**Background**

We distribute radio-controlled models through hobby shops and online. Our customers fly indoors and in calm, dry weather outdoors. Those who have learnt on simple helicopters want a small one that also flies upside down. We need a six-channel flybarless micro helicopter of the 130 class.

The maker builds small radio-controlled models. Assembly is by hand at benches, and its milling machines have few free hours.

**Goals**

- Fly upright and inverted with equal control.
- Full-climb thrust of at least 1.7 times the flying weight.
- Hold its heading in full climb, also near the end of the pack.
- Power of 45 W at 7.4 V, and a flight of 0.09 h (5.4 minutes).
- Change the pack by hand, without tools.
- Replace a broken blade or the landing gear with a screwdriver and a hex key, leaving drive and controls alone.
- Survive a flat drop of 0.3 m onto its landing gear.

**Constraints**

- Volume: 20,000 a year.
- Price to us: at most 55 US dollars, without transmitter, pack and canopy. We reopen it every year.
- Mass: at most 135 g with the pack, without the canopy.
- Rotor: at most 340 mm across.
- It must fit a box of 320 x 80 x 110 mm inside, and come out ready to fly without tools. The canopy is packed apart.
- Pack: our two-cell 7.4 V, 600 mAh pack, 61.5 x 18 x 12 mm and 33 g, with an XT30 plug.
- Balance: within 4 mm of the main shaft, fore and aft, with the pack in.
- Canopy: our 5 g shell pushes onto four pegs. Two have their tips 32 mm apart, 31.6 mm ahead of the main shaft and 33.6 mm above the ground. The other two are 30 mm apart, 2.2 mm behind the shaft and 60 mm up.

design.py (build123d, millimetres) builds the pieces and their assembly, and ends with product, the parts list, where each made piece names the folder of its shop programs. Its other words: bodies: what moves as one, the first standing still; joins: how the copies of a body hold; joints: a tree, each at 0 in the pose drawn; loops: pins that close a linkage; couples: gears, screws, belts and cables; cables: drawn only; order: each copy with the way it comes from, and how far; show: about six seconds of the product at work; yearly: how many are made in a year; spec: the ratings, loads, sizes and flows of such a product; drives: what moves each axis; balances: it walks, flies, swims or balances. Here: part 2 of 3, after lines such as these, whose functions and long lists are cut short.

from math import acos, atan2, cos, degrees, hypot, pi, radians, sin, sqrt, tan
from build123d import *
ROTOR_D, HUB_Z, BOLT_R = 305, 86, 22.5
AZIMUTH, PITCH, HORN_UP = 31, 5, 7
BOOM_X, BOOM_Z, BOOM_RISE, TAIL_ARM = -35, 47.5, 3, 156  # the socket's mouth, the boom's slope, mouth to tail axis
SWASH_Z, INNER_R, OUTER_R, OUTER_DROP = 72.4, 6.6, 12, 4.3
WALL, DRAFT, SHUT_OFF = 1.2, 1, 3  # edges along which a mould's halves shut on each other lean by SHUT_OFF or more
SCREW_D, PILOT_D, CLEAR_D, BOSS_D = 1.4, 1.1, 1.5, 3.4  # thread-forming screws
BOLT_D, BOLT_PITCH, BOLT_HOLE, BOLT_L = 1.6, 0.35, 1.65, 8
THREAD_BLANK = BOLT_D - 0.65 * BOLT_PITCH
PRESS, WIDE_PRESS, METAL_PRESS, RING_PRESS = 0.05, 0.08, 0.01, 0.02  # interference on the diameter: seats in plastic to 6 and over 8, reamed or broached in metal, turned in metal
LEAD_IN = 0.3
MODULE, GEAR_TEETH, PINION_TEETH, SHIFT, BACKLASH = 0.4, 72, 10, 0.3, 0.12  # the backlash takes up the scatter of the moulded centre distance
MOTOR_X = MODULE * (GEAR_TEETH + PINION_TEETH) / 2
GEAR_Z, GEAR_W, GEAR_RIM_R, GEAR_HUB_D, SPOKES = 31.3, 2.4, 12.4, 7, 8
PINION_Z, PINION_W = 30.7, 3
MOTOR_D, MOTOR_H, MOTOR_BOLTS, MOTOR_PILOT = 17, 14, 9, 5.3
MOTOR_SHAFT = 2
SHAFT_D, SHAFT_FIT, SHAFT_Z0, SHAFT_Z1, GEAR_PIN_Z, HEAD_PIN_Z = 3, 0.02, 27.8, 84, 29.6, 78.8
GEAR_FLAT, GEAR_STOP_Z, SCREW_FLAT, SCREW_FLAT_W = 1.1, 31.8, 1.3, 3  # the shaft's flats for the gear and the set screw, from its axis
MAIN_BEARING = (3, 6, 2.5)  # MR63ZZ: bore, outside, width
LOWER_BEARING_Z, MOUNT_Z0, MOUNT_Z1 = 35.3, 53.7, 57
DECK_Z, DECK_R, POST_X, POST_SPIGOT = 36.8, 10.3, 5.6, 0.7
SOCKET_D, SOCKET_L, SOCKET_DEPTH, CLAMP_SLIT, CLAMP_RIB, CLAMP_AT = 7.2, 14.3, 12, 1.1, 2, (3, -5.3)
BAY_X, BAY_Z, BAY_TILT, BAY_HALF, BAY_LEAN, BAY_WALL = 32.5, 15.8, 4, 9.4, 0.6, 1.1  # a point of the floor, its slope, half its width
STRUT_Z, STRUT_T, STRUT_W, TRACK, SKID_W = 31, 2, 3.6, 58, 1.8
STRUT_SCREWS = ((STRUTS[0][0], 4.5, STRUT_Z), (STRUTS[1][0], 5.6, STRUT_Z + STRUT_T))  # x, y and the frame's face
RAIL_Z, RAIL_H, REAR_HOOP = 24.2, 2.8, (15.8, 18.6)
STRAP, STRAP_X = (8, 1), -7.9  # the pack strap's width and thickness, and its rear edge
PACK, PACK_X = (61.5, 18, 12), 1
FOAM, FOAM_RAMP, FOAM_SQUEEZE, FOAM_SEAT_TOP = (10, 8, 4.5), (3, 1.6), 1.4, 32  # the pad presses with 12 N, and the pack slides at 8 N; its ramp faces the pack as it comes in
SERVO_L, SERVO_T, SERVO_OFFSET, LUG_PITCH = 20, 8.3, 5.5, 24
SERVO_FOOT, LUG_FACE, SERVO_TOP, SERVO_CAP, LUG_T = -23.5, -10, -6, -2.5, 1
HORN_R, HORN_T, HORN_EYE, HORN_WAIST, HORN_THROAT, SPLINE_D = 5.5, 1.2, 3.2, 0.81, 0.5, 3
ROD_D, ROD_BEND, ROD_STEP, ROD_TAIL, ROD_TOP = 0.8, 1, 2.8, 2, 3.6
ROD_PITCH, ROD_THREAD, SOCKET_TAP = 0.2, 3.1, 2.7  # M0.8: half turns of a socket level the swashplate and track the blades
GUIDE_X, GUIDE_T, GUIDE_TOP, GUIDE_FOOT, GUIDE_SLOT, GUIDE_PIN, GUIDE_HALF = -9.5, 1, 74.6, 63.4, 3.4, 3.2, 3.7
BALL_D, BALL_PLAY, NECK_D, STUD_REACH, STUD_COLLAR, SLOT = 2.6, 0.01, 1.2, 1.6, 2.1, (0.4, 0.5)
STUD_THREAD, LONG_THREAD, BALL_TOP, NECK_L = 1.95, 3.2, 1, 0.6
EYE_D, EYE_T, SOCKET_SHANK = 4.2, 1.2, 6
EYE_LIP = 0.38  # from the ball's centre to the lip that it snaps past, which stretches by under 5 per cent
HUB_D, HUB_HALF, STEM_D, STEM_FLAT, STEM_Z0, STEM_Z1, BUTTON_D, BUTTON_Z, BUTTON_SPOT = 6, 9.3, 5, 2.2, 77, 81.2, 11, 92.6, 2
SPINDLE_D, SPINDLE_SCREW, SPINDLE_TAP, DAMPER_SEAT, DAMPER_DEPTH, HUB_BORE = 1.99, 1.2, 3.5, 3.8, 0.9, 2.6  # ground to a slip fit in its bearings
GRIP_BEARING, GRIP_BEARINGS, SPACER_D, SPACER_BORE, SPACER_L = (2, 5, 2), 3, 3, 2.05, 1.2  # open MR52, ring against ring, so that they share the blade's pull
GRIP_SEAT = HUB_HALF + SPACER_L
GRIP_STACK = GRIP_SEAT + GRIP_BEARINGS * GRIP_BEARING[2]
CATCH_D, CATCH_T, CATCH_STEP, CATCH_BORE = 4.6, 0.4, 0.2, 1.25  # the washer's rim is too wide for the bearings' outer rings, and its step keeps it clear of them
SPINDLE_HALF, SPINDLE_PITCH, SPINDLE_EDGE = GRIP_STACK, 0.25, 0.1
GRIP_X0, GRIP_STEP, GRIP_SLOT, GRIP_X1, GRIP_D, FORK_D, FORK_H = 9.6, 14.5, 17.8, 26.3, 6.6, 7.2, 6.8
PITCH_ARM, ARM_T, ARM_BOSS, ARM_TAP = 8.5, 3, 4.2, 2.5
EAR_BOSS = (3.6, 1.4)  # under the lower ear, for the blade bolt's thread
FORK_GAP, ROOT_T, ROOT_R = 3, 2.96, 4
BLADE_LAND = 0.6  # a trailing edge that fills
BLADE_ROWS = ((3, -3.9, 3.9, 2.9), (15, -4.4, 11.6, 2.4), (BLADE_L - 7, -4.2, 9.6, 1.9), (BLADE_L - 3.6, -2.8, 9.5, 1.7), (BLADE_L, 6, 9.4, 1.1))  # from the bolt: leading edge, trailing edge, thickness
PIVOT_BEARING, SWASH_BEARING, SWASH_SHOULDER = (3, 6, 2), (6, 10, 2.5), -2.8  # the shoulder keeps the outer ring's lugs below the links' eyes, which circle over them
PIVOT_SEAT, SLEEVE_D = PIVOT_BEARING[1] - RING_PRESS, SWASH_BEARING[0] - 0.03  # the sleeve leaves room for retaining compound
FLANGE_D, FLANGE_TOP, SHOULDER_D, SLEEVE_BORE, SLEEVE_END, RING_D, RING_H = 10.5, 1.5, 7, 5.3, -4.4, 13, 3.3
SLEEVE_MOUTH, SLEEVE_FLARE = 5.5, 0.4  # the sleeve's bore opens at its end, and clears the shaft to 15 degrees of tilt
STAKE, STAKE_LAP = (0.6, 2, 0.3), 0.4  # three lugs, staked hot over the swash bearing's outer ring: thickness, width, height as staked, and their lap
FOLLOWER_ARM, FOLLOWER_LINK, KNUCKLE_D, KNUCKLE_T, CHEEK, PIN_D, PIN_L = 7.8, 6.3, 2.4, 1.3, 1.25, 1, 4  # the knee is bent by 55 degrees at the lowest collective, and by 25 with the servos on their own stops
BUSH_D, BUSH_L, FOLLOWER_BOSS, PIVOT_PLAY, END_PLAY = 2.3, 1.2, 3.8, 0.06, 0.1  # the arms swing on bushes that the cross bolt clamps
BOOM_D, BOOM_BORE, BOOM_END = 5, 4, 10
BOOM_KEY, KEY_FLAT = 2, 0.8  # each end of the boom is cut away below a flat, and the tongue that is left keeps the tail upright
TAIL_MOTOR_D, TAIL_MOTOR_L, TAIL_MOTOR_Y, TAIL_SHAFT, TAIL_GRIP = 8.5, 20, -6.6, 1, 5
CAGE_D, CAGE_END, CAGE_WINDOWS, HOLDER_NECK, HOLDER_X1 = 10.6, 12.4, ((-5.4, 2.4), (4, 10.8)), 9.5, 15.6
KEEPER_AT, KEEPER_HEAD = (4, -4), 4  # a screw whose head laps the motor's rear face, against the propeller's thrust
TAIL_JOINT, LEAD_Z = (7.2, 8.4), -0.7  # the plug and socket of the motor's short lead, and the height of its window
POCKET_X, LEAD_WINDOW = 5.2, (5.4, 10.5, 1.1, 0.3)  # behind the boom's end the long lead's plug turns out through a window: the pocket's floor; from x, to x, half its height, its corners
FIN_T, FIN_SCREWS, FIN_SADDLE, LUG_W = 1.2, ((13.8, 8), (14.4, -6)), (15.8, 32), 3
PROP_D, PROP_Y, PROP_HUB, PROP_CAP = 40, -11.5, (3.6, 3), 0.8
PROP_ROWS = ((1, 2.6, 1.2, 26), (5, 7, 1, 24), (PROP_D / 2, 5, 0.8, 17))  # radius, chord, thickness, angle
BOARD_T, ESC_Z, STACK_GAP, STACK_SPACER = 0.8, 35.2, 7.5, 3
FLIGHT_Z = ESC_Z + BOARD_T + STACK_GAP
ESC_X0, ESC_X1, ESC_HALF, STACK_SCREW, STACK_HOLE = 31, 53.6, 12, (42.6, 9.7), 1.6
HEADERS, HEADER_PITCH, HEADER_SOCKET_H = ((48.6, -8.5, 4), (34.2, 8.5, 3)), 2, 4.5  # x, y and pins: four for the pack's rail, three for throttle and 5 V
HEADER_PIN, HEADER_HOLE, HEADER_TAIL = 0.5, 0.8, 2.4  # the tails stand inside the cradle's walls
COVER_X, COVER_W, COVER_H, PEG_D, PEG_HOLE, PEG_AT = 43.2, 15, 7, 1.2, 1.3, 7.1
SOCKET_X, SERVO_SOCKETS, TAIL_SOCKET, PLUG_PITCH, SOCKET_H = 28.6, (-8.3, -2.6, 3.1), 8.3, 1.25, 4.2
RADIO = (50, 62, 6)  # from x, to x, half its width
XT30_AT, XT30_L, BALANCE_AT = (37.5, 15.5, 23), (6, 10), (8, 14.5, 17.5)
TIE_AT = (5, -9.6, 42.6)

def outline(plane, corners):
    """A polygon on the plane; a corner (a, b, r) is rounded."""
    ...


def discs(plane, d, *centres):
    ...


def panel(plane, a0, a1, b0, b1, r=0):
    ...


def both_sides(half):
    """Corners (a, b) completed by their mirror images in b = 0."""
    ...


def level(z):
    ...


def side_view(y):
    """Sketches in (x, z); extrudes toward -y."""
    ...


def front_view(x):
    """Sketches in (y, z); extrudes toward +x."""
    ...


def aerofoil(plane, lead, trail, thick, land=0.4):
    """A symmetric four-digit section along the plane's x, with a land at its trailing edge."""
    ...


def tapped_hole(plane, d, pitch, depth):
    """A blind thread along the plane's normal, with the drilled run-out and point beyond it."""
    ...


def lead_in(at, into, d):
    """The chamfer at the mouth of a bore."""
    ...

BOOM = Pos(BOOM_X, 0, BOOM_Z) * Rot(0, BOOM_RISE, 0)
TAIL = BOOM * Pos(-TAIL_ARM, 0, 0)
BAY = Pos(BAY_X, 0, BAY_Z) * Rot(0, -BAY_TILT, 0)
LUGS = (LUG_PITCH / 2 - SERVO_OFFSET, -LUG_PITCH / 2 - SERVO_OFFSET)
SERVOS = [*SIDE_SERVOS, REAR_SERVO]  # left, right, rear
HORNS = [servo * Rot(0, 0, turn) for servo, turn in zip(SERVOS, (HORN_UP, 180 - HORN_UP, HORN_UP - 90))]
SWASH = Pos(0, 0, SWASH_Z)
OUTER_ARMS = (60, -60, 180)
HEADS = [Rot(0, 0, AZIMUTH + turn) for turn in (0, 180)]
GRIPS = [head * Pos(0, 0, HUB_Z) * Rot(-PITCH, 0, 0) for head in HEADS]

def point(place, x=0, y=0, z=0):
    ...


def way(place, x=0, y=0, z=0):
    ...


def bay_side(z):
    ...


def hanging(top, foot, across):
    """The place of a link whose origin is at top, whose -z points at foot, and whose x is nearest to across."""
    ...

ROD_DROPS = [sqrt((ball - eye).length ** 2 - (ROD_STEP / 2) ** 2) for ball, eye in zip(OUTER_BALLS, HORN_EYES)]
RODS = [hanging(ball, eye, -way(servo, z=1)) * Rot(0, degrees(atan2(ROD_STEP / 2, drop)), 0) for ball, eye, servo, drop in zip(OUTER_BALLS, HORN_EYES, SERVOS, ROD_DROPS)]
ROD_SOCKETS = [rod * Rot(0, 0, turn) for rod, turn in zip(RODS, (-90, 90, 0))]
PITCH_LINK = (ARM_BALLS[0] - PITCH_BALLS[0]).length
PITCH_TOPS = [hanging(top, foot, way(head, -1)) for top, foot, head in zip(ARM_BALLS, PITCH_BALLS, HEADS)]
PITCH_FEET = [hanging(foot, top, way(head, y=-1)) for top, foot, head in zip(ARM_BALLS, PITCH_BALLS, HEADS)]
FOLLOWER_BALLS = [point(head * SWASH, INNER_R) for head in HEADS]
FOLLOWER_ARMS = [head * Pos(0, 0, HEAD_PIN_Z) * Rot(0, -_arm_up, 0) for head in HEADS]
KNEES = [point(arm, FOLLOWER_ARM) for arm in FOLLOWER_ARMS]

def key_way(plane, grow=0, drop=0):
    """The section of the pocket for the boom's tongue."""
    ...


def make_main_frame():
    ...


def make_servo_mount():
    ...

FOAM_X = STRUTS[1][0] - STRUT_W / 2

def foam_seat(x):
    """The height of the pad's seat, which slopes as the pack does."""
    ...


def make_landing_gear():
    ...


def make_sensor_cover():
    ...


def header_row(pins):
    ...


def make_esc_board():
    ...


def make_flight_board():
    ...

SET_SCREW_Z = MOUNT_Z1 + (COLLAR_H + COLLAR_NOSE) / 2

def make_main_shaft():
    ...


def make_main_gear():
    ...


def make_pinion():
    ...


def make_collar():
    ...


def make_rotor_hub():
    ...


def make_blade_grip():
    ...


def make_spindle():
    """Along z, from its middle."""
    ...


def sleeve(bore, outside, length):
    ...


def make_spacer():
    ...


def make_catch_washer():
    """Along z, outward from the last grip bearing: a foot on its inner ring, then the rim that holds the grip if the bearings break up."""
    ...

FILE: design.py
def make_main_blade():
    """Origin at the bolt, span along x, leading edge toward -y."""
    with BuildPart() as blade:
        loft([aerofoil(front_view(x), lead, trail, thick, BLADE_LAND) for x, lead, trail, thick in BLADE_ROWS], ruled=True)
        revolve(outline(Plane.XZ, both_sides([(0, ROOT_T / 2), (ROOT_R - LEAD_IN, ROOT_T / 2), (ROOT_R, ROOT_T / 2 - LEAD_IN)])), Axis.Z)  # its chamfers lead into the fork
        extrude(outline(Plane.XY, [(0, -ROOT_R), (4.5, -ROOT_R + 0.6), (4.5, ROOT_R), (0, ROOT_R)]), ROOT_T / 2, both=True)
        extrude(discs(Plane.XY, BOLT_HOLE), ROOT_T, both=True, mode=Mode.SUBTRACT)
    return blade.part


def ball_foot(reach, collar):
    """The height at which a stud's ball is as wide as its collar."""
    return reach - sqrt(BALL_D**2 - collar**2) / 2


def ball_stud(reach, thread, collar):
    """Origin on its seat; the ball's centre is reach above it, the M1.6 thread below."""
    r, foot = BALL_D / 2, ball_foot(reach, collar)
    with BuildPart() as stud:
        with Locations((0, 0, reach)):
            Sphere(r)
        extrude(panel(level(foot), -r, r, -r, r), -1, mode=Mode.SUBTRACT)
        revolve(outline(Plane.XZ, [(0, -thread), (BOLT_D / 2 - 0.1, -thread), (BOLT_D / 2, 0.1 - thread), (BOLT_D / 2, -BOLT_PITCH), (THREAD_BLANK / 2, -BOLT_PITCH), (THREAD_BLANK / 2, 0),
                                   (collar / 2, 0), (collar / 2, foot - NECK_L), (NECK_D / 2, foot - NECK_L), (NECK_D / 2, foot), (0, foot)]), Axis.Z)
        extrude(panel(level(reach + BALL_TOP), -r, r, -r, r), 1, mode=Mode.SUBTRACT)
        extrude(panel(level(reach + BALL_TOP - SLOT[1]), -r, r, -SLOT[0] / 2, SLOT[0] / 2), 1, mode=Mode.SUBTRACT)  # driver slot
    return stud.part


def make_link_ball():
    return ball_stud(STUD_REACH, STUD_THREAD, STUD_COLLAR)


def make_swash_ball():
    return ball_stud(STUD_REACH, LONG_THREAD, STUD_COLLAR)


def ball_eye(plane):
    """An eye that snaps over a link ball, which comes in along the plane's normal."""
    r = (BALL_D + BALL_PLAY) / 2
    lip, mouth = sqrt(r**2 - EYE_LIP**2), EYE_T / 2 - EYE_LIP
    with BuildPart() as eye:
        extrude(discs(plane, EYE_D), EYE_T / 2, both=True)
        with Locations(plane):
            Sphere(r, mode=Mode.SUBTRACT)
        add(Solid.make_cone(lip + mouth, lip - 0.1, mouth + 0.1, plane.offset(-EYE_T / 2)), mode=Mode.SUBTRACT)
    return eye.part


def make_pitch_rod():
    # A pitch link is two ball sockets on this rod, since no mould draws two snap eyes at right angles
    with BuildPart() as rod:
        extrude(discs(level(-ROD_TOP), ROD_D), 2 * ROD_TOP - PITCH_LINK)
    return rod.part


def make_follower_bush():
    return sleeve(BOLT_HOLE, BUSH_D, BUSH_L)


FOLLOWER_SIDE = -STEM_FLAT - END_PLAY / 2


def make_follower_arm():
    """A boss on the cross bolt, a leg that is cranked round the hub's stem, and a fork for the link; origin on the bolt, which runs along y."""
    inner, outer, half = FOLLOWER_SIDE, FOLLOWER_SIDE - BUSH_L + END_PLAY, PIN_L / 2
    clear, web = STEM_D / 2 + 0.2, FOLLOWER_ARM - KNUCKLE_D / 2 - 0.6
    with BuildPart() as arm:
        extrude(outline(Plane.XY, [(0, inner), (0, outer), (clear + 1, outer, 1), (web, -half), (FOLLOWER_ARM, -half), (FOLLOWER_ARM, half), (web - 1, half, 0.8), (clear + 0.8, -0.6), (clear - 0.4, inner, 1)]), KNUCKLE_D / 2, both=True)
        extrude(discs(side_view(inner), FOLLOWER_BOSS), inner - outer)
        extrude(discs(Plane.XZ, KNUCKLE_D, (FOLLOWER_ARM, 0)), half, both=True)
        extrude(panel(Plane.XY, web, FOLLOWER_ARM + KNUCKLE_D, CHEEK - half, half - CHEEK), KNUCKLE_D, both=True, mode=Mode.SUBTRACT)
        extrude(discs(side_view(inner), BUSH_D + PIVOT_PLAY), BUSH_L, mode=Mode.SUBTRACT)
        extrude(discs(Plane.XZ, PIN_D - METAL_PRESS, (FOLLOWER_ARM, 0)), half, both=True, mode=Mode.SUBTRACT)
        add(lead_in((FOLLOWER_ARM, -half, 0), (0, 1, 0), PIN_D), mode=Mode.SUBTRACT)
    return arm.part


def make_follower_link():
    """Origin on the knee pin, which runs along y; the eye's axis is x."""
    with BuildPart() as link:
        add(ball_eye(Plane((0, 0, -FOLLOWER_LINK), z_dir=(1, 0, 0))))
        extrude(discs(Plane.XZ, KNUCKLE_D), KNUCKLE_T / 2, both=True)
        extrude(panel(Plane.XY, -EYE_T / 2, EYE_T / 2, -KNUCKLE_T / 2, KNUCKLE_T / 2), 1.7 - FOLLOWER_LINK)
        extrude(discs(Plane.XZ, PIN_D + PIVOT_PLAY), KNUCKLE_T, both=True, mode=Mode.SUBTRACT)
    return link.part


# ---- Swashplate: origin at the pivot
def make_inner_ring():
    r, seat, sleeve, flat = FLANGE_D / 2, PIVOT_SEAT / 2, SLEEVE_D / 2, INNER_R - STUD_REACH
    with BuildPart() as ring:
        revolve(outline(Plane.XZ, [(SLEEVE_MOUTH / 2, SLEEVE_END), (sleeve - 0.1, SLEEVE_END), (sleeve, SLEEVE_END + 0.1), (sleeve, SWASH_SHOULDER), (SHOULDER_D / 2, SWASH_SHOULDER), (SHOULDER_D / 2, -FLANGE_TOP), (r, -FLANGE_TOP), (r, FLANGE_TOP - 0.3), (r - 0.3, FLANGE_TOP),
                                   (seat + 0.3, FLANGE_TOP), (seat, FLANGE_TOP - 0.3), (seat, -PIVOT_BEARING[2] / 2), (SLEEVE_BORE / 2, -PIVOT_BEARING[2] / 2), (SLEEVE_BORE / 2, SLEEVE_END + SLEEVE_FLARE)]), Axis.Z)
        extrude(panel(Plane.XY, -flat, flat, -flat, flat), 5, both=True, mode=Mode.INTERSECT)
        for plane in (Plane.YZ, Plane.XZ):  # M1.6
            extrude(discs(plane, BOLT_D), r, both=True, mode=Mode.SUBTRACT)
    return ring.part


OUTER_SEAT, OUTER_TAP = OUTER_R - STUD_REACH, LONG_THREAD + 0.55
OUTER_THREADS = [Plane(point(Rot(0, 0, a), OUTER_SEAT, 0, -OUTER_DROP), z_dir=way(Rot(0, 0, a), -1)) for a in OUTER_ARMS]


def outer_ring_body(staked=True):
    """The ring without its threads; before they are staked, its lugs stand upright beside the bearing's seat."""
    low, seat = SWASH_SHOULDER - RING_H, (SWASH_BEARING[1] - WIDE_PRESS) / 2
    thick, wide, high = STAKE
    with BuildPart() as ring:
        extrude(discs(level(low), RING_D), RING_H)
        for angle in OUTER_ARMS[:2]:
            extrude(outline(level(low).rotated((0, 0, angle)), both_sides([(seat, 2.4), (OUTER_SEAT, GUIDE_PIN / 2)])), RING_H)
        extrude(discs(front_view(-OUTER_SEAT), GUIDE_PIN, (0, -OUTER_DROP)), OUTER_SEAT - RING_D / 2 + 0.6)  # the rear arm is round, and runs in the guide
        extrude(discs(level(SWASH_SHOULDER), 2 * seat), -SWASH_BEARING[2], mode=Mode.SUBTRACT)
        extrude(discs(level(low), SWASH_BEARING[1] - 1), RING_H, mode=Mode.SUBTRACT)
        add(lead_in((0, 0, SWASH_SHOULDER), (0, 0, -1), 2 * seat), mode=Mode.SUBTRACT)
        outer = seat + LEAD_IN + 0.1 + thick
        inner = seat - STAKE_LAP if staked else outer - thick
        with BuildSketch(level(SWASH_SHOULDER)):
            with PolarLocations((inner + outer) / 2, 3):
                Rectangle(outer - inner, wide)
        extrude(amount=high * (outer - seat + STAKE_LAP) / (outer - inner))
    return ring.part


def make_outer_ring(staked=True):
    with BuildPart() as ring:
        add(outer_ring_body(staked))
        for plane in OUTER_THREADS:
            add(tapped_hole(plane, BOLT_D, BOLT_PITCH, OUTER_TAP), mode=Mode.SUBTRACT)
    return ring.part


# ---- Servo linkage
def spline(plane, d):
    """The servo's ten-tooth output spline."""
    return outline(plane, [((d / 2 - 0.2 * (k % 2)) * cos(k * pi / 10), (d / 2 - 0.2 * (k % 2)) * sin(k * pi / 10)) for k in range(20)])


def make_servo_horn():
    with BuildPart() as horn:
        revolve(outline(Plane.XZ, [(0, SERVO_CAP + 0.2), (2.4, SERVO_CAP + 0.2), (2.5, 0), (2.45, 0.9, 0.25), (0, 0.9)]), Axis.Z)
        with BuildSketch():
            Polygon(*both_sides([(0, 1.7), (HORN_R, HORN_EYE / 2)])[::-1], align=None)
            with Locations((HORN_R, 0)):
                Circle(HORN_EYE / 2)
        extrude(amount=HORN_T / 2, both=True)
        extrude(spline(level(-0.1), SPLINE_D), -3, mode=Mode.SUBTRACT)
        extrude(discs(Plane.XY, CLEAR_D), 3, both=True, mode=Mode.SUBTRACT)
        # The rod's hole is countersunk from both sides to a round throat: the Z bend threads through it, and the rod leans in it without slop
        apex = HORN_WAIST / 2 - HORN_THROAT * (sqrt(2) - 1)
        eye = [(0, -HORN_T / 2), (apex + HORN_T / 2, -HORN_T / 2), (apex, 0, HORN_THROAT), (apex + HORN_T / 2, HORN_T / 2), (0, HORN_T / 2)]
        revolve(outline(Plane.XZ, [(HORN_R + r, *rest) for r, *rest in eye]), Axis((HORN_R, 0, 0), (0, 0, 1)), mode=Mode.SUBTRACT)
    return horn.part


def socket_body():
    """The ball socket as it is moulded; origin in the eye, whose axis is x."""
    with BuildPart() as socket:
        add(ball_eye(Plane.YZ))
        revolve(outline(Plane.XZ, [(0, -1.7), (0.55, -1.7), (0.6, -2.2), (1.05, -3), (1.05, -SOCKET_SHANK), (0, -SOCKET_SHANK)]), Axis.Z)
    return socket.part


def make_ball_socket():
    with BuildPart() as socket:
        add(socket_body())
        add(tapped_hole(level(-SOCKET_SHANK), ROD_D, ROD_PITCH, SOCKET_TAP), mode=Mode.SUBTRACT)
    return socket.part


def push_rod(drop):
    """A wire with a Z bend; origin at the ball, the step of the Z along x."""
    with BuildPart() as rod:
        with BuildLine(Plane.XZ) as path:
            FilletPolyline((0, -ROD_TOP), (0, -drop), (ROD_STEP, -drop), (ROD_STEP, -drop - ROD_TAIL), radius=ROD_BEND)
        sweep(discs(level(-ROD_TOP), ROD_D), path.line)
    return rod.part


def make_side_rod():
    return push_rod(ROD_DROPS[0])


def make_rear_rod():
    return push_rod(ROD_DROPS[2])


# ---- Tail
def motor_seat():
    """Half the section of the tail motor's seat: it grips the front of the can, and opens with draft behind."""
    r = (TAIL_MOTOR_D - WIDE_PRESS) / 2
    return outline(Plane.XY, [(0, TAIL_MOTOR_Y), (r, TAIL_MOTOR_Y), (r, TAIL_MOTOR_Y + TAIL_GRIP), (r + 0.15, TAIL_MOTOR_Y + TAIL_MOTOR_L), (0, TAIL_MOTOR_Y + TAIL_MOTOR_L)])


def front_window():
    return panel(front_view(0), CAGE_WINDOWS[0][0], -FIN_T / 2 - LUG_W - 0.1, -1.8, 1.8, 0.6)


def make_tail_holder():
    r, face = CAGE_D / 2, -FIN_T / 2
    with BuildPart() as holder:
        revolve(outline(Plane.XY, [(0, TAIL_MOTOR_Y - 1), (r - 0.12, TAIL_MOTOR_Y - 1, 0.6), (r, face), (r - 0.2, CAGE_END), (0, CAGE_END)]), Axis.Y)
        revolve(outline(Plane.XY, [(2, 0), (2, 4.6), (5, 4.6), (HOLDER_NECK, 3.6), (HOLDER_X1, 3.5), (HOLDER_X1, 0)]), Axis.X)
        # Plates for the fin, above and below the socket
        extrude(outline(side_view(face), [(2.5, 3), (6, 8.2, 1.5), (12.5, 10.2, 1), (HOLDER_X1, 10.2, 1), (HOLDER_X1, 1), (2.5, 1)]), LUG_W)
        extrude(outline(side_view(face), [(3, -1), (3, -4), (6.2, -5.8, 0.8), (8, -3.6), (12.4, -3.4), (12.8, -7.8, 1.2), (16, -7.8, 1.2), (16, -4.5), (HOLDER_X1, -3.5), (HOLDER_X1, -1)]), LUG_W)
        extrude(discs(side_view(face), PILOT_D, *FIN_SCREWS), LUG_W, mode=Mode.SUBTRACT)
        # Motor seat, the boss for its keeper, and the cooling windows
        rear = TAIL_MOTOR_Y + TAIL_MOTOR_L
        extrude(discs(side_view(rear), BOSS_D - 0.4, KEEPER_AT), rear - face, taper=-DRAFT * 0.6)
        extrude(discs(side_view(rear), PILOT_D, KEEPER_AT), 4.6, mode=Mode.SUBTRACT)
        revolve(motor_seat(), Axis.Y, mode=Mode.SUBTRACT)
        extrude(discs(side_view(TAIL_MOTOR_Y), 3.4), 2, mode=Mode.SUBTRACT)
        for y0, y1 in CAGE_WINDOWS:
            extrude(panel(Plane.XY, -2.2, 2.2, y0, y1, 1), r, both=True, mode=Mode.SUBTRACT)
        extrude(front_window(), HOLDER_X1, mode=Mode.SUBTRACT)
        # Boom seat with the pocket for its tongue, and the way for the lead
        extrude(discs(front_view(BOOM_END), BOOM_D + 0.04), HOLDER_X1 - BOOM_END, taper=-DRAFT / 2, mode=Mode.SUBTRACT)
        add(lead_in((HOLDER_X1, 0, 0), (-1, 0, 0), BOOM_D), mode=Mode.SUBTRACT)
        extrude(discs(front_view(POCKET_X), BOOM_BORE), BOOM_END - POCKET_X, mode=Mode.SUBTRACT)
        extrude(key_way(front_view(POCKET_X)), BOOM_END - POCKET_X, mode=Mode.SUBTRACT)
        x0, x1, half, corner = LEAD_WINDOW
        extrude(panel(side_view(0), x0, x1, LEAD_Z - half, LEAD_Z + half, corner), -6, mode=Mode.SUBTRACT)
    return holder.part


def make_tail_fin():
    x0, x1 = FIN_SADDLE
    with BuildPart() as fin:
        with BuildSketch(Plane.XZ):
            add(outline(Plane.XY, [(x0, 0), (x0, 4), (12.2, 6.4), (11.8, 12.6, 0.5), (16, 13.4, 1), (22, 10.2, 3), (28.5, 3.6), (x1, 3), (x1, -3), (30.5, -3.8), (8.9, -39.5, 0.5), (2.3, -39.5, 0.4), (3, -36.6, 0.4), (5.9, -35.9), (8.2, -28.4), (7.6, -28), (12.6, -8.5), (12.6, -4.2), (x0, -3.9)]))
            for window in ([(17.8, -5.5), (26, -5.5), (21.3, -13.3), (15.6, -13.3)], [(14, -16.4), (19.5, -16.4), (13.1, -27), (11, -27)], [(17.6, 10), (24.6, 5), (18.6, 5)]):
                add(outline(Plane.XY, [(*c, 0.5) for c in window]), mode=Mode.SUBTRACT)
        extrude(amount=FIN_T / 2, both=True)
        # Saddle on the boom's left side
        extrude(discs(front_view(x0), BOOM_D + 2), x1 - x0)
        extrude(panel(side_view(-FIN_T / 2), x0 - 1, x1 + 1, -5, 5), 5, mode=Mode.SUBTRACT)
        extrude(discs(front_view(x0), BOOM_D + 0.04), x1 - x0, mode=Mode.SUBTRACT)
        extrude(panel(side_view(0), x0, x1, -BOOM_D / 2 - 0.02, BOOM_D / 2 + 0.02), 1, mode=Mode.SUBTRACT)
        extrude(discs(Plane.XZ, CLEAR_D, *FIN_SCREWS), FIN_T, both=True, mode=Mode.SUBTRACT)
    return fin.part


def prop_section(row, turn):
    """The plane of a propeller section: the axis is y, the chord runs from the leading edge along the plane's x."""
    radius, _, _, angle = row
    return Plane(Rot(0, turn, 0) * Pos(0, 0, radius) * Rot(0, 0, -angle))


def prop_chord(row):
    """Leading and trailing edge: the leading edge is straight, 2 ahead of the axis."""
    lead = -min(row[1] / 2, 2)
    return lead, lead + row[1]


def make_tail_propeller():
    d, length = PROP_HUB
    with BuildPart() as propeller:
        for turn in (0, 180):
            loft([aerofoil(prop_section(row, turn), *prop_chord(row), row[2]) for row in PROP_ROWS], ruled=True)
        extrude(discs(Plane.XZ, d), length / 2, both=True)
        extrude(discs(side_view(-length / 2), d), PROP_CAP, taper=30)
        extrude(discs(Plane.XZ, TAIL_SHAFT - PRESS), length / 2, both=True, mode=Mode.SUBTRACT)  # the shaft bottoms in it
        add(lead_in((0, length / 2, 0), (0, -1, 0), TAIL_SHAFT - PRESS), mode=Mode.SUBTRACT)
    return propeller.part


# ---- Bought parts
BOOM_L = TAIL_ARM - BOOM_END + SOCKET_DEPTH


def tail_boom():
    """Carbon tube, which its supplier cuts to length and steps at both ends; x = 0 at the rear shoulder."""
    with BuildPart() as boom:
        extrude(discs(front_view(-BOOM_KEY), BOOM_D), BOOM_L + 2 * BOOM_KEY)
        extrude(discs(front_view(-BOOM_KEY), BOOM_BORE), BOOM_L + 2 * BOOM_KEY, mode=Mode.SUBTRACT)
        for x in (-BOOM_KEY, BOOM_L):
            extrude(panel(front_view(x), -BOOM_D, BOOM_D, -BOOM_D, KEY_FLAT), BOOM_KEY, mode=Mode.SUBTRACT)
    return boom.part


def bearing_rings(bore, outside, width):
    """A ball bearing on z = 0: the inner ring, and the outer ring with the shields or the cage."""
    inner, race, r = bore / 2 + (outside - bore) * 0.17, outside / 2 - (outside - bore) * 0.17, outside / 2
    with BuildPart() as outer:
        revolve(outline(Plane.XZ, [(inner + 0.02, 0.15), (race, 0.15), (race, 0), (r, 0), (r, width), (race, width), (race, width - 0.15), (inner + 0.02, width - 0.15)]), Axis.Z)
    return sleeve(bore, 2 * inner, width), outer.part


def pivot_bearing():
    """The swashplate's spherical plain bearing, about its centre: the ball, and the race."""
    bore, outside, width = PIVOT_BEARING
    with BuildPart() as ball:
        Sphere(2.4)
        Box(5, 5, 3.2, mode=Mode.INTERSECT)
        Cylinder(bore / 2 + 0.02, 4, mode=Mode.SUBTRACT)
    with BuildPart() as race:
        Cylinder(outside / 2, width)
        Sphere(2.42, mode=Mode.SUBTRACT)
    return ball.part, race.part


def pan_screw(d, length, head_d, head_h, tip):
    with BuildPart() as screw:
        revolve(outline(Plane.XZ, [(0, -length), (0.15 if tip > 0.5 else d / 2 - tip, -length), (d / 2, tip - length), (d / 2, 0), (head_d / 2, 0), (head_d / 2, head_h, head_h / 2), (0, head_h)]), Axis.Z)
        for a, b in ((0.3 * head_d, 0.18), (0.18, 0.3 * head_d)):
            extrude(panel(level(head_h), -a, a, -b, b), -head_h / 2, mode=Mode.SUBTRACT)
    return screw.part


def tapping_screw(length):
    return pan_screw(SCREW_D, length, 2.7, 1.16, 1.1)


def cap_screw(length):
    with BuildPart() as screw:
        extrude(discs(Plane.XY, BOLT_D), -length)
        extrude(discs(Plane.XY, 3), 1.6)
        with BuildSketch(level(1.6)):
            RegularPolygon(0.75, 6, major_radius=False)
        extrude(amount=-0.9, mode=Mode.SUBTRACT)
    return screw.part


def thin_nut():
    with BuildPart() as nut:
        with BuildSketch():
            RegularPolygon(1.6, 6, major_radius=False)
            Circle(BOLT_D / 2, mode=Mode.SUBTRACT)
        extrude(amount=1)
    return nut.part


def grooved_pin():
    """The three ridges at its last end bite into one cheek; the knuckle turns on the plain middle."""
    with BuildPart() as pin:
        extrude(discs(Plane.XY, PIN_D), PIN_L)
        chamfer(pin.edges().filter_by(GeomType.CIRCLE), 0.1)
        with BuildSketch(level(PIN_L - CHEEK)):
            with PolarLocations(PIN_D / 2 - 0.07, 3):
                Circle(0.1)
        extrude(amount=CHEEK - 0.15)
    return pin.part


def set_screw():
    with BuildPart() as screw:
        extrude(discs(Plane.XY, 2), -2)
        chamfer(screw.edges().sort_by(Axis.Z)[0], 0.24)
        with BuildSketch():
            RegularPolygon(0.45, 6, major_radius=False)
        extrude(amount=-0.8, mode=Mode.SUBTRACT)
    return screw.part


def o_ring():
    with BuildPart() as damper:
        Torus(1.5, 0.5)
    return damper.part


def main_motor():
    """A 1308 outrunner on its flange at z = 0: the stator, and the bell with the 2 mm shaft."""
    r, shaft = MOTOR_D / 2, MOTOR_SHAFT / 2
    with BuildPart() as stator:
        revolve(outline(Plane.XZ, [(shaft + 0.02, -1), (MOTOR_PILOT / 2 - 0.03, -1), (MOTOR_PILOT / 2 - 0.03, 0), (r - 0.5, 0), (r, 0.5), (r, 2.6), (2.6, 2.6), (2.6, 4), (6.5, 4), (6.5, MOTOR_H - 3), (2.6, MOTOR_H - 3), (2.6, MOTOR_H - 2), (shaft + 0.02, MOTOR_H - 2)]), Axis.Z)
        extrude(discs(Plane.XY, 2, *both_sides([(0, MOTOR_BOLTS / 2)])), 2.6, mode=Mode.SUBTRACT)
    with BuildPart() as bell:
        end = PINION_Z - DECK_Z  # the pinion is pressed on flush
        revolve(outline(Plane.XZ, [(0, end), (shaft - 0.2, end), (shaft, end + 0.2), (shaft, MOTOR_H - 1.98), (6.8, MOTOR_H - 1.98), (6.8, 3), (r, 3), (r, MOTOR_H - 1.2), (r - 2, MOTOR_H), (shaft, MOTOR_H), (shaft, MOTOR_H + 0.6), (0, MOTOR_H + 0.6)]), Axis.Z)
        with BuildSketch(level(MOTOR_H)):
            with PolarLocations(4.6, 5):
                Circle(1.4)
        extrude(amount=-2.5, mode=Mode.SUBTRACT)
    return stator.part, bell.part


def tail_motor():
    """An 8520 coreless motor with its front face at z = 0: the can, and the shaft."""
    r, shaft = TAIL_MOTOR_D / 2, TAIL_SHAFT / 2
    with BuildPart() as can:
        revolve(outline(Plane.XZ, [(0, -TAIL_MOTOR_L), (r, -TAIL_MOTOR_L), (r, 0, 0.4), (1.5, 0), (1.5, 0.9), (shaft + 0.02, 0.9), (shaft + 0.02, 2 - TAIL_MOTOR_L), (0, 2 - TAIL_MOTOR_L)]), Axis.Z)
    with BuildPart() as spindle:
        extrude(discs(level(2.02 - TAIL_MOTOR_L), TAIL_SHAFT), TAIL_MOTOR_L - 2 + TAIL_MOTOR_Y - PROP_Y + PROP_HUB[1] / 2)
    return can.part, spindle.part


def servo_parts():
    """A 4.3 g digital servo: the three-part case, and the splined output."""
    half, y0, y1 = SERVO_T / 2, -SERVO_OFFSET - SERVO_L / 2, SERVO_L / 2 - SERVO_OFFSET
    with BuildPart() as case:
        extrude(panel(level(SERVO_FOOT), -half, half, y0, y1, 0.6), SERVO_TOP - SERVO_FOOT)
        for z in (SERVO_FOOT + 3, LUG_FACE - 3):  # seams of the case
            with BuildSketch(level(z)):
                add(panel(Plane.XY, -half - 1, half + 1, y0 - 1, y1 + 1))
                add(panel(Plane.XY, 0.12 - half, half - 0.12, y0 + 0.12, y1 - 0.12, 0.5), mode=Mode.SUBTRACT)
            extrude(amount=0.2, mode=Mode.SUBTRACT)
        extrude(panel(level(LUG_FACE), 0.3 - half, half - 0.3, LUGS[1] - 1.8, LUGS[0] + 1.8, 0.6), -LUG_T)
        extrude(discs(level(LUG_FACE), CLEAR_D, *[(0, y) for y in LUGS]), -LUG_T, mode=Mode.SUBTRACT)
        extrude(discs(level(SERVO_TOP), 7.6), SERVO_CAP - SERVO_TOP)
        extrude(discs(level(SERVO_TOP), 5, (0, -4.6)), SERVO_CAP - SERVO_TOP - 0.8)
        extrude(discs(level(SERVO_CAP), SPLINE_D + 0.04), -6, mode=Mode.SUBTRACT)
        corners = [(s * (half - 1.2), y) for s in (1, -1) for y in (y0 + 1.2, y1 - 1.2)]
        extrude(discs(level(SERVO_FOOT), 2, *corners, (0, -4)), 0.7, mode=Mode.SUBTRACT)
        extrude(discs(level(SERVO_FOOT + 0.7), 1.6, *corners), -0.55)  # heads of the case screws
    with BuildPart() as output:
        extrude(discs(level(SERVO_CAP), SPLINE_D), -5.98)
        extrude(spline(level(SERVO_CAP), SPLINE_D), -0.1 - SERVO_CAP)
        extrude(discs(level(-0.1), PILOT_D), -4, mode=Mode.SUBTRACT)
    return case.part, output.part


def battery_pack():
    length, width, height = PACK
    with BuildPart() as pack:
        extrude(panel(Plane.YZ, -width / 2, width / 2, 0, height, 1.5), length)
        chamfer(pack.faces().filter_by(Axis.X).edges(), 0.8)
    return pack.part


def foam_pad():
    """Hangs from z = 0; its rear end, at x = 0, is skived to a ramp."""
    length, width, height = FOAM
    with BuildPart() as pad:
        extrude(outline(Plane.XZ, [(0, 0), (length, 0), (length, -height), (FOAM_RAMP[0], -height), (0, FOAM_RAMP[1] - height)]), width / 2, both=True)
    return pad.part


def pack_strap():
    """Crosses between the landing gear's rails behind the pack; each end turns over its rail and back beneath the strap."""
    width, thick = STRAP
    section, top = front_view(STRAP_X), RAIL_Z + RAIL_H
    inner, outer = bay_side(RAIL_Z), bay_side(top) + WALL
    with BuildPart() as strap:
        extrude(panel(section, -inner, inner, RAIL_Z, RAIL_Z + thick), width)
        for s in (1, -1):
            extrude(panel(section, s * (inner - thick), s * (outer + thick), RAIL_Z - thick, top + thick), width)
            extrude(panel(section, s, s * inner, RAIL_Z - thick, RAIL_Z), width)
            extrude(panel(section, s * inner, s * outer, RAIL_Z, top), width, mode=Mode.SUBTRACT)
    return strap.part


def block(length, width, height):
    with BuildPart() as part:
        extrude(panel(Plane.XY, -length / 2, length / 2, -width / 2, width / 2), height)
    return part.part


def socket_and_plug(pins):
    """A keyed 1.25 mm wire-to-board pair, upright on z = 0, its row along y."""
    half = (pins - 1) * PLUG_PITCH / 2 + 1.5
    with BuildPart() as plug:
        extrude(panel(level(1), -0.9, 1, 0.5 - half, half - 0.5), SOCKET_H - 1)
        extrude(panel(level(1), 1, 1.6, -0.5, 0.5), SOCKET_H - 1)
        extrude(panel(level(SOCKET_H), -1.2, 1.3, 0.2 - half, half - 0.2), 0.9)
    with BuildPart() as socket:
        extrude(panel(Plane.XY, -1.6, 1.6, -half, half), SOCKET_H)
        extrude(panel(level(1), -0.88, 0.98, 0.5 - half, half - 0.5), SOCKET_H, mode=Mode.SUBTRACT)  # grips the plug by 0.04
        extrude(panel(level(1), 0.9, 1.6, -0.55, 0.55), SOCKET_H, mode=Mode.SUBTRACT)
    return socket.part, plug.part


def stacking_pair(pins):
    """A 2 mm socket strip on z = 0, its row along x, and the pin header with two bodies that is plugged into it."""
    row = header_row(pins)
    with BuildPart() as socket:
        add(block(pins * HEADER_PITCH, HEADER_PITCH, HEADER_SOCKET_H))
        extrude(discs(level(HEADER_SOCKET_H), HEADER_PIN - 0.03, *row), -3.6, mode=Mode.SUBTRACT)  # the contacts grip the pins
        extrude(discs(Plane.XY, HEADER_PIN, *row), -HEADER_TAIL)
    with BuildPart() as header:
        add(Pos(0, 0, HEADER_SOCKET_H) * block(pins * HEADER_PITCH, HEADER_PITCH, STACK_GAP - HEADER_SOCKET_H))
        extrude(discs(level(HEADER_SOCKET_H), HEADER_PIN, *row), -3.2)
        extrude(discs(level(STACK_GAP), HEADER_PIN, *row), HEADER_TAIL)
    return socket.part, header.part


def lead_joint():
    """A flat, keyed 1.2 mm wire-to-wire pair along x, 0 at the joint: the socket behind, and ahead the plug, which passes through the boom."""
    keyed = lambda x, grow: outline(front_view(x), [(-0.7 - grow, -1.5 - grow), (0.7 + grow, -1.5 - grow), (0.7 + grow, 1 + grow), (0.2 + grow, 1.5 + grow), (-0.7 - grow, 1.5 + grow)])
    with BuildPart() as socket:
        extrude(keyed(0, 0.4), -6)
        extrude(keyed(0, -0.02), -3.2, mode=Mode.SUBTRACT)  # grips the plug by 0.04
    with BuildPart() as plug:
        extrude(keyed(-3, 0), 4.3)
    return socket.part, plug.part


def power_plugs():
    """A mated XT30 pair along x, 0 at the joint: the shrouded male half ahead, the female half behind."""
    keyed = lambda x, grow: outline(front_view(x), [(-1.8 - grow, -4.3 - grow), (1.8 + grow, -4.3 - grow), (1.8 + grow, 4.3 + grow, 1.5 + grow), (-1.8 - grow, 4.3 + grow, 1.5 + grow)])
    with BuildPart() as female:
        extrude(keyed(0, 0.8), -XT30_L[0])
        extrude(keyed(0, 0), 5.5)
    with BuildPart() as male:
        extrude(keyed(0, 0.8), XT30_L[1])
        extrude(keyed(0, 0), 5.7, mode=Mode.SUBTRACT)
        for s in (1, -1):  # grip ribs
            with BuildSketch(side_view(s * 2.6)):
                with Locations((XT30_L[1] - 2.4, -0.8)):
                    with GridLocations(1, 0, 4, 1):
                        Rectangle(0.5, 5)
            extrude(amount=s * 0.25, mode=Mode.SUBTRACT)
    return male.part, female.part


def cable_tie():
    """Drawn shut round leads that run along z, its head toward +x."""
    with BuildPart() as tie:
        extrude(discs(Plane.XY, 5.8), 1.2, both=True)
        extrude(panel(level(-2), 2.2, 5.4, -2.1, 2.1, 0.6), 4)
        extrude(discs(Plane.XY, 4.6), 3, both=True, mode=Mode.SUBTRACT)
    return tie.part


LEAD_JOINT = TAIL * Pos(*TAIL_JOINT, LEAD_Z) * Rot(0, 0, -90)
PLUG_TOP = FLIGHT_Z + BOARD_T + SOCKET_H + 0.9
UP_Y, DOWN = Rot(90, 0, 0), Rot(180, 0, 0)  # z toward -y; z toward -z
ALONG_X = Rot(0, 90, 0)  # z toward +x

if __name__ == "__main__":
    main_inner, main_outer = bearing_rings(*MAIN_BEARING)
    grip_inner, grip_outer = bearing_rings(*GRIP_BEARING)
    swash_inner, swash_outer = bearing_rings(*SWASH_BEARING)
    pivot_ball, pivot_race = pivot_bearing()
    stator, bell = main_motor()
    tail_can, tail_shaft = tail_motor()
    servo_case, servo_output = servo_parts()
    servo_socket, servo_plug = socket_and_plug(3)
    tail_socket, tail_plug = socket_and_plug(2)
    power_plug, battery_plug = power_plugs()
    grip, blade, spacer, link_ball, swash_ball = make_blade_grip(), make_main_blade(), make_spacer(), make_link_ball(), make_swash_ball()
    pitch_rod, follower_arm, follower_link, bush = make_pitch_rod(), make_follower_arm(), make_follower_link(), make_follower_bush()
    horn, ball_socket, side_rod = make_servo_horn(), make_ball_socket(), make_side_rod()
    short_screw, screw, long_screw, bolt = tapping_screw(4), tapping_screw(5), tapping_screw(6), cap_screw(BOLT_L)
    motor_screw, spindle_screw = pan_screw(2, 4, 4, 1.6, 0.25), pan_screw(SPINDLE_SCREW, 3, SPACER_D, 1, 0.15)
    damper, pin, catch_washer = o_ring(), grooved_pin(), make_catch_washer()
    (header_socket, header), (signal_socket, signal_header) = [stacking_pair(pins) for _, _, pins in HEADERS]
    lead_socket, lead_plug = lead_joint()
    stack_spacer, stack_screw = sleeve(STACK_HOLE, STACK_SPACER, STACK_GAP), tapping_screw(13)

    head, hub, motor = HEADS[0], HEADS[0] * Pos(0, 0, HUB_Z), Pos(MOTOR_X, 0, DECK_Z)
    mesh = 180 + 180 / PINION_TEETH - AZIMUTH * GEAR_TEETH / PINION_TEETH
    main_bearings = [Pos(0, 0, z) for z in (LOWER_BEARING_Z, MOUNT_Z1 - MAIN_BEARING[2])]
    grip_bearings = [g * Pos(x, 0, 0) * ALONG_X for g in GRIPS for x in [GRIP_SEAT + k * GRIP_BEARING[2] for k in range(GRIP_BEARINGS)]]
    swash_bearing = SWASH * Pos(0, 0, SWASH_SHOULDER - SWASH_BEARING[2])
    outer_studs = [SWASH * Rot(0, 0, a) * Pos(OUTER_SEAT, 0, -OUTER_DROP) * ALONG_X for a in OUTER_ARMS]
    power_strip, signal_strip = [Pos(x, y, ESC_Z + BOARD_T) for x, y, _ in HEADERS]
    sockets = [Pos(SOCKET_X, y, FLIGHT_Z + BOARD_T) for y in (*SERVO_SOCKETS, TAIL_SOCKET)]
    assembly = Compound(children=[
        Pos() * make_main_frame(),  # Main frame-1
        Pos() * make_servo_mount(),  # Servo mount-1
        Pos() * make_landing_gear(),  # Landing gear-1
        *[place * main_outer for place in main_bearings],  # Main bearing outer
        *[place * main_inner for place in main_bearings],  # Main bearing inner
        head * make_main_shaft(),  # Main shaft-1
        head * make_main_gear(),  # Main gear-1
        head * Pos(0, 0, MOUNT_Z1) * Rot(0, 0, -90) * make_collar(),  # Collar-1
        head * Pos(0, -SCREW_FLAT, SET_SCREW_Z) * UP_Y * Pos(0, 0, 2) * set_screw(),  # Set screw-1
        motor * stator,  # Motor stator-1
        motor * bell,  # Motor bell-1
        Pos(MOTOR_X, 0, PINION_Z) * Rot(0, 0, mesh) * make_pinion(),  # Pinion-1
        *[Pos(MOTOR_X, s * MOTOR_BOLTS / 2, DECK_Z - WALL) * DOWN * motor_screw for s in (1, -1)],  # Motor screw
        hub * make_rotor_hub(),  # Rotor hub-1
        hub * ALONG_X * make_spindle(),  # Spindle-1
        *[h * Pos(HUB_HALF - DAMPER_DEPTH / 2, 0, HUB_Z) * ALONG_X * damper for h in HEADS],  # Damper
        *[g * Pos(HUB_HALF, 0, 0) * ALONG_X * spacer for g in GRIPS],  # Spacer
        *[place * grip_inner for place in grip_bearings],  # Grip bearing inner
        *[place * grip_outer for place in grip_bearings],  # Grip bearing outer
        *[g * Pos(GRIP_STACK, 0, 0) * ALONG_X * catch_washer for g in GRIPS],  # Catch washer
        *[g * Pos(GRIP_STACK + CATCH_STEP + CATCH_T, 0, 0) * ALONG_X * spindle_screw for g in GRIPS],  # Spindle screw
        *[g * grip for g in GRIPS],  # Blade grip
        *[g * Pos(BOLT_R, 0, 0) * blade for g in GRIPS],  # Main blade
        *[g * Pos(BOLT_R, 0, FORK_H / 2) * bolt for g in GRIPS],  # Blade bolt
        head * Pos(0, -STEM_FLAT - BUSH_L, HEAD_PIN_Z) * UP_Y * bolt,  # Head bolt-1
        head * Pos(0, STEM_FLAT + BUSH_L, HEAD_PIN_Z) * UP_Y * DOWN * thin_nut(),  # Nut-1
        *[g * Pos(STUD_REACH, -PITCH_ARM, 0) * Rot(0, -90, 0) * link_ball for g in GRIPS],  # Link ball
        *[head * SWASH * Rot(0, 0, a) * Pos(INNER_R - STUD_REACH, 0, 0) * ALONG_X * link_ball for a in (-90, 90, 0, 180)],  # Link ball
        *[place * pitch_rod for place in PITCH_TOPS],  # Pitch rod
        *[h * Pos(0, -STEM_FLAT, HEAD_PIN_Z) * UP_Y * bush for h in HEADS],  # Follower bush
        *[place * follower_arm for place in FOLLOWER_ARMS],  # Follower arm
        *[hanging(knee, ball, way(h, 1)) * follower_link for knee, ball, h in zip(KNEES, FOLLOWER_BALLS, HEADS)],  # Follower link
        *[arm * Pos(FOLLOWER_ARM, PIN_L / 2, 0) * UP_Y * pin for arm in FOLLOWER_ARMS],  # Follower pin
        SWASH * pivot_ball,  # Pivot ball-1
        SWASH * pivot_race,  # Pivot race-1
        head * SWASH * make_inner_ring(),  # Inner ring-1
        swash_bearing * swash_inner,  # Swash bearing inner-1
        swash_bearing * swash_outer,  # Swash bearing outer-1
        SWASH * make_outer_ring(),  # Outer ring-1
        *[place * swash_ball for place in outer_studs],  # Swash ball
        *[place * servo_case for place in SERVOS],  # Servo case
        *[place * servo_output for place in HORNS],  # Servo output
        *[place * horn for place in HORNS],  # Servo horn
        *[place * side_rod for place in RODS[:2]],  # Side rod
        RODS[2] * make_rear_rod(),  # Rear rod-1
        *[place * ball_socket for place in ROD_SOCKETS],  # Ball socket
        *[place * ball_socket for ends in zip(PITCH_TOPS, PITCH_FEET) for place in ends],  # Ball socket
        BOOM * Pos(SOCKET_DEPTH - BOOM_L, 0, 0) * tail_boom(),  # Tail boom-1
        TAIL * make_tail_holder(),  # Tail holder-1
        TAIL * make_tail_fin(),  # Tail fin-1
        TAIL * Pos(0, TAIL_MOTOR_Y, 0) * UP_Y * tail_can,  # Tail motor can-1
        TAIL * Pos(0, TAIL_MOTOR_Y, 0) * UP_Y * tail_shaft,  # Tail motor shaft-1
        TAIL * Pos(0, PROP_Y, 0) * Rot(0, -BOOM_RISE, 0) * make_tail_propeller(),  # Tail propeller-1
        TAIL * Pos(KEEPER_AT[0], TAIL_MOTOR_Y + TAIL_MOTOR_L, KEEPER_AT[1]) * UP_Y * DOWN * pan_screw(SCREW_D, 4, KEEPER_HEAD, 1, 1.1),  # Keeper screw-1
        LEAD_JOINT * lead_socket,  # Lead socket-1
        LEAD_JOINT * lead_plug,  # Lead plug-1
        Pos(0, 0, ESC_Z) * make_esc_board(),  # ESC board-1
        Pos(0, 0, FLIGHT_Z) * make_flight_board(),  # Flight board-1
        power_strip * header_socket,  # Stacking socket-1
        power_strip * header,  # Stacking header-1
        signal_strip * signal_socket,  # Signal socket-1
        signal_strip * signal_header,  # Signal header-1
        *[Pos(x, y, ESC_Z + BOARD_T) * stack_spacer for x, y in both_sides([STACK_SCREW])],  # Stack spacer
        *[Pos(x, y, FLIGHT_Z + BOARD_T) * stack_screw for x, y in both_sides([STACK_SCREW])],  # Stack screw
        Pos((RADIO[0] + RADIO[1]) / 2, 0, FLIGHT_Z - BOARD_T) * block(RADIO[1] - RADIO[0], 2 * RADIO[2], BOARD_T),  # Radio module-1
        Pos(COVER_X, 0, FLIGHT_Z + BOARD_T) * make_sensor_cover(),  # Sensor cover-1
        *[place * servo_socket for place in sockets[:3]],  # Servo socket
        *[place * servo_plug for place in sockets[:3]],  # Servo plug
        sockets[3] * tail_socket,  # Tail socket-1
        sockets[3] * tail_plug,  # Tail plug-1
        BAY * Pos(PACK_X - BAY_X, 0, 0) * battery_pack(),  # Battery-1
        Pos(FOAM_X, 0, foam_seat(FOAM_X)) * Rot(0, -BAY_TILT, 0) * foam_pad(),  # Foam pad-1
        Pos() * pack_strap(),  # Pack strap-1
        Pos(*XT30_AT) * power_plug,  # Power plug-1
        Pos(*XT30_AT) * battery_plug,  # Battery plug-1
        Pos(*BALANCE_AT) * Pos(0, 0, -4.9) * block(7.5, 4, 9.8),  # Balance plug-1
        Location(Plane(TIE_AT, x_dir=(-0.45, -0.9, 0), z_dir=(0.9, -0.45, -0.35))) * cable_tie(),  # Cable tie-1
        *[place * Pos(0, 0, 0.9) * short_screw for place in HORNS],  # Short screw
        *[TAIL * Pos(x, FIN_T / 2, z) * UP_Y * DOWN * short_screw for x, z in FIN_SCREWS],  # Short screw
        *[place * Pos(0, y, LUG_FACE - LUG_T) * DOWN * screw for place in SERVOS for y in LUGS],  # Screw
        *[Pos(x, s * y, z - STRUT_T) * DOWN * screw for x, y, z in STRUT_SCREWS for s in (1, -1)],  # Screw
        *[Pos(x, 0, MOUNT_Z1) * long_screw for x in (POST_X, -POST_X)],  # Long screw
        head * Pos(0, 0.5 - GEAR_HUB_D / 2, GEAR_PIN_Z) * UP_Y * long_screw,  # Long screw-3
        BOOM * Pos(CLAMP_AT[0], 0.1 - CLAMP_SLIT / 2 - CLAMP_RIB, CLAMP_AT[1]) * UP_Y * long_screw,  # Long screw-4
    ])


# ---- The product
def made(material, finish, **more):
    return {"material": material, "finish": finish, **more}


def bought(name, finish, grams, **more):
    return {"bought": name, "finish": finish, "grams": grams, **more}


def thread(male, d, pitch, start, end):
    return {"male": male, "d": d, "pitch": pitch, "from": list(start), "to": list(end)}


def copies(name, *numbers):
    return [f"{name}-{n}" for n in numbers]


BLACK, NYLON, FILLED, ACETAL = "#232325 plastic", "PA6", "PA6-GF30", "acetal (POM)"
stud_thread = lambda length: [thread(True, BOLT_D, BOLT_PITCH, (0, 0, 0), (0, 0, -length))]
rod_thread = lambda z, s: thread(True, ROD_D, ROD_PITCH, (0, 0, z), (0, 0, z + s * ROD_THREAD))
pieces = {
    "Main frame": made(FILLED, BLACK),
    "Servo mount": made(FILLED, BLACK),
    "Landing gear": made(NYLON, BLACK),
    "Main shaft": made("alloy steel 42CrMo4", "steel"),
    "Main gear": made(ACETAL, BLACK),
    "Collar": made("aluminium 6061-T6", "aluminium"),
    "Pinion": made("brass C360", "brass"),
    "Rotor hub": made("aluminium A380", "aluminium"),
    "Spindle": made("alloy steel 42CrMo4", "steel"),
    "Spacer": made("brass C360", "brass"),
    "Catch washer": made("alloy steel 42CrMo4", "steel"),
    "Blade grip": made("aluminium A380", "aluminium", threads=[thread(False, BOLT_D, 0.35, (STUD_REACH, -PITCH_ARM, 0), (STUD_REACH + ARM_TAP, -PITCH_ARM, 0)),
                                                               thread(False, BOLT_D, 0.35, (BOLT_R, 0, -GRIP_BEARING[1] / 2), (BOLT_R, 0, -FORK_H / 2 - EAR_BOSS[1]))]),
    "Main blade": made(FILLED, "#37353a plastic"),
    "Link ball": made("stainless steel 304", "steel", threads=stud_thread(STUD_THREAD)),
    "Swash ball": made("stainless steel 304", "steel", threads=stud_thread(LONG_THREAD)),
    "Pitch rod": made("stainless steel 304", "blackened steel", threads=[rod_thread(-ROD_TOP, -1), rod_thread(ROD_TOP - PITCH_LINK, 1)]),
    "Follower bush": made("brass C360", "brass"),
    "Follower arm": made(FILLED, BLACK),
    "Follower link": made(ACETAL, BLACK, flexible=True),
    "Inner ring": made("aluminium 6061-T6", "aluminium", threads=[thread(False, BOLT_D, 0.35, point(Rot(0, 0, a), INNER_R - STUD_REACH), point(Rot(0, 0, a), PIVOT_BEARING[1] / 2)) for a in (0, 90, 180, 270)]),
    "Outer ring": made("PBT-GF30", BLACK, set=True, threads=[thread(False, BOLT_D, 0.35, plane.origin, plane.offset(OUTER_TAP).origin) for plane in OUTER_THREADS]),
    "Servo horn": made(ACETAL, "white plastic"),
    "Side rod": made("stainless steel 304", "steel", threads=[rod_thread(-ROD_TOP, -1)]),
    "Rear rod": made("stainless steel 304", "steel", threads=[rod_thread(-ROD_TOP, -1)]),
    "Ball socket": made(ACETAL, BLACK, flexible=True, threads=[thread(False, ROD_D, ROD_PITCH, (0, 0, -SOCKET_SHANK), (0, 0, SOCKET_TAP - SOCKET_SHANK))]),
    "Tail holder": made(FILLED, BLACK),
    "Tail fin": made("ABS", "#e0363c plastic"),
    "Tail propeller": made(NYLON, BLACK),
    "ESC board": made("FR4", "#1f5a35 plastic"),
    "Flight board": made("FR4", "#1f6b3c plastic"),
    "Sensor cover": made("ABS", "#d8343a plastic"),
}
for name, piece in pieces.items():
    piece["folder"] = name.lower().replace(" ", "_")
OUTRUNNER = "brushless outrunner motor 1308, 4300 rpm/V, 7.4 V, 25 W, 10 A peak"
CORELESS = "coreless motor 8520, 7.4 V, 55000 rpm free, 1.8 ohm, 1.2 A, 2 A peak"
SERVO = "digital micro servo 4.3 g, 5 V, 0.06 N m, 120 degrees of travel, 0.08 s per 60 degrees"
pieces |= {
    "Main bearing outer": bought("ball bearing MR63ZZ 3 x 6 x 2.5", "steel", 0.2),
    "Main bearing inner": bought("ball bearing MR63ZZ 3 x 6 x 2.5", "steel", 0.08),
    "Grip bearing outer": bought("ball bearing MR52 2 x 5 x 2", "steel", 0.1),
    "Grip bearing inner": bought("ball bearing MR52 2 x 5 x 2", "steel", 0.05),
    "Swash bearing outer": bought("ball bearing MR106 6 x 10 x 2.5", "steel", 0.4),
    "Swash bearing inner": bought("ball bearing MR106 6 x 10 x 2.5", "steel", 0.2),
    "Pivot ball": bought("spherical plain bearing 3 x 6 x 2", "steel", 0.2),  # a swashplate ball in its race, as sold for models
    "Pivot race": bought("spherical plain bearing 3 x 6 x 2", "steel", 0.2),
    "Motor stator": bought(OUTRUNNER, "black paint", 6.5, threads=[thread(False, 2, 0.4, (0, s * MOTOR_BOLTS / 2, 0), (0, s * MOTOR_BOLTS / 2, 2.6)) for s in (1, -1)]),
    "Motor bell": bought(OUTRUNNER, "black paint", 5),
    "Tail motor can": bought(CORELESS, "steel", 4.85),
    "Tail motor shaft": bought(CORELESS, "steel", 0.15),
    "Servo case": bought(SERVO, "#2b2b2e plastic", 4.1),
    "Servo output": bought(SERVO, "white plastic", 0.2),
    "Battery": bought("lithium polymer pack 2S 7.4 V 600 mAh 25C", "#a9acb0 plastic", 33),
    "Foam pad": bought("self-adhesive foam pad 10 x 8 x 4.5, firm, one end skived", "black rubber", 0.06, material="foam"),
    "Pack strap": bought("hook-and-loop strap 8 x 56 x 1, hooks and loops on one face", "black plastic", 0.2, flexible=True),
    "Tail boom": bought("pultruded carbon fibre tube 5 x 4, cut to length, ends stepped", "#2a2a2c plastic", 1.8),
    "Radio module": bought("2.4 GHz transceiver module 3.3 V with printed antenna", "#4f9a66 plastic", 0.5),
    "Stacking socket": bought("socket strip 1 x 4, 2 mm pitch, 3 A a pin", "black plastic", 0.15),
    "Stacking header": bought("pin header 1 x 4, 2 mm pitch, two bodies of 1.5, 3 A a pin", "black plastic", 0.15),
    "Signal socket": bought("socket strip 1 x 3, 2 mm pitch, 3 A a pin", "black plastic", 0.11),
    "Signal header": bought("pin header 1 x 3, 2 mm pitch, two bodies of 1.5, 3 A a pin", "black plastic", 0.11),
    "Stack spacer": bought("solder-on board spacer 3 x 1.6 x 7.5, tinned brass", "steel", 0.3, material="brass C360"),
    "Lead socket": bought("keyed wire-to-wire socket 1.2 mm, 2 pins, 2 A", "black plastic", 0.05),
    "Lead plug": bought("keyed plug 1.2 mm, 2 pins, 2 A", "black plastic", 0.03),
    "Servo socket": bought("wire-to-board socket 1.25 mm, 3 pins", "#eee6d6 plastic", 0.1),
    "Servo plug": bought("keyed plug 1.25 mm, 3 pins", "#eee6d6 plastic", 0.06),
    "Tail socket": bought("wire-to-board socket 1.25 mm, 2 pins, 2 A", "#eee6d6 plastic", 0.08),
    "Tail plug": bought("keyed plug 1.25 mm, 2 pins, 2 A", "#eee6d6 plastic", 0.05),
    "Power plug": bought("XT30 plug, male, 15 A", "#e8b33a plastic", 1),
    "Battery plug": bought("XT30 plug, female, 15 A", "#e8b33a plastic", 1),
    "Balance plug": bought("keyed balance plug XH, 3 pins", "white plastic", 0.3),
    "Cable tie": bought("cable tie 2.5 x 60", "white plastic", 0.08, flexible=True),
    "Spindle screw": bought("wafer head screw M1.2 x 3, head 3, class 8.8", "steel", 0.07, threads=[thread(True, SPINDLE_SCREW, SPINDLE_PITCH, (0, 0, 0), (0, 0, -3))]),
    "Keeper screw": bought("washer head tapping screw 1.4 x 4", "blackened steel", 0.12, threads=[thread(True, SCREW_D, -0.63, (0, 0, 0), (0, 0, -4))]),
    "Damper": {"bought": "ORING 2x1"},
    "Follower pin": bought("grooved pin DIN 1472 1 x 4", "steel", 0.025),
    "Set screw": {"bought": "ISO4026 M2x2"},
    "Motor screw": {"bought": "ISO7045 M2x4"},
    "Blade bolt": bought("cap screw M1.6 x 8 with a nylon patch on its last 2 mm", "blackened steel", 0.2, threads=[thread(True, BOLT_D, BOLT_PITCH, (0, 0, 0), (0, 0, -BOLT_L))]),
    "Head bolt": {"bought": "ISO4762 M1.6x8", "finish": "blackened steel"},
    "Nut": {"bought": "ISO4035 M1.6"},
    "Short screw": {"bought": "TAPPING 1.4x4"},
    "Screw": {"bought": "TAPPING 1.4x5", "finish": "blackened steel"},
    "Long screw": {"bought": "TAPPING 1.4x6", "finish": "blackened steel"},
    "Stack screw": {"bought": "TAPPING 1.4x13"},
}
Z = [0, 0, 1]
SIDES, BLADES = ("left", "right", "rear"), ("a", "b")
IN_GRIP = [range(n * GRIP_BEARINGS + 1, (n + 1) * GRIP_BEARINGS + 1) for n in (0, 1)]
bodies = {
    "frame": ["Main frame-1"],
    "rotor": ["Main shaft-1", "Main gear-1", "Long screw-3", "Collar-1", "Set screw-1", "Rotor hub-1", *copies("Follower bush", 1, 2), "Head bolt-1", "Nut-1", "Spindle-1", *copies("Main bearing inner", 1, 2),
              *copies("Damper", 1, 2), *copies("Spacer", 1, 2), *copies("Grip bearing inner", *IN_GRIP[0], *IN_GRIP[1]), *copies("Catch washer", 1, 2), *copies("Spindle screw", 1, 2)],
    "motor bell": ["Motor bell-1", "Pinion-1"],
    "tail rotor": ["Tail motor shaft-1", "Tail propeller-1"],
    "pivot ball": ["Pivot ball-1"],
    "inner ring": ["Inner ring-1", "Pivot race-1", "Swash bearing inner-1", *copies("Link ball", 3, 4, 5, 6)],
    "outer ring": ["Outer ring-1", "Swash bearing outer-1", *copies("Swash ball", 1, 2, 3)],
}
joints = [
    {"name": "main rotor", "type": "hinge", "on": "frame", "moves": "rotor", "at": [0, 0, MOUNT_Z1], "axis": [0, 0, -1]},
    {"name": "main motor", "type": "hinge", "on": "frame", "moves": "motor bell", "at": [MOTOR_X, 0, DECK_Z], "axis": [0, 0, -1]},
    {"name": "tail rotor", "type": "hinge", "on": "frame", "moves": "tail rotor", "at": point(TAIL, y=TAIL_MOTOR_Y), "axis": [0, -1, 0]},
    {"name": "collective", "type": "slide", "on": "rotor", "moves": "pivot ball", "at": [0, 0, SWASH_Z], "axis": Z},
    {"name": "cyclic", "type": "ball", "on": "pivot ball", "moves": "inner ring", "at": [0, 0, SWASH_Z], "axis": Z},
    {"name": "swash bearing", "type": "hinge", "on": "inner ring", "moves": "outer ring", "at": [0, 0, SWASH_Z - OUTER_DROP], "axis": Z},
]
GUIDE_LINE = Vector(GUIDE_X + GUIDE_T / 2, 0, -OUTER_DROP)
loops = [{"between": ["frame", "outer ring"], "type": "slot", "at": SWASH.position + GUIDE_LINE / 200, "axis": [1, 0, 0], "along": Z}]
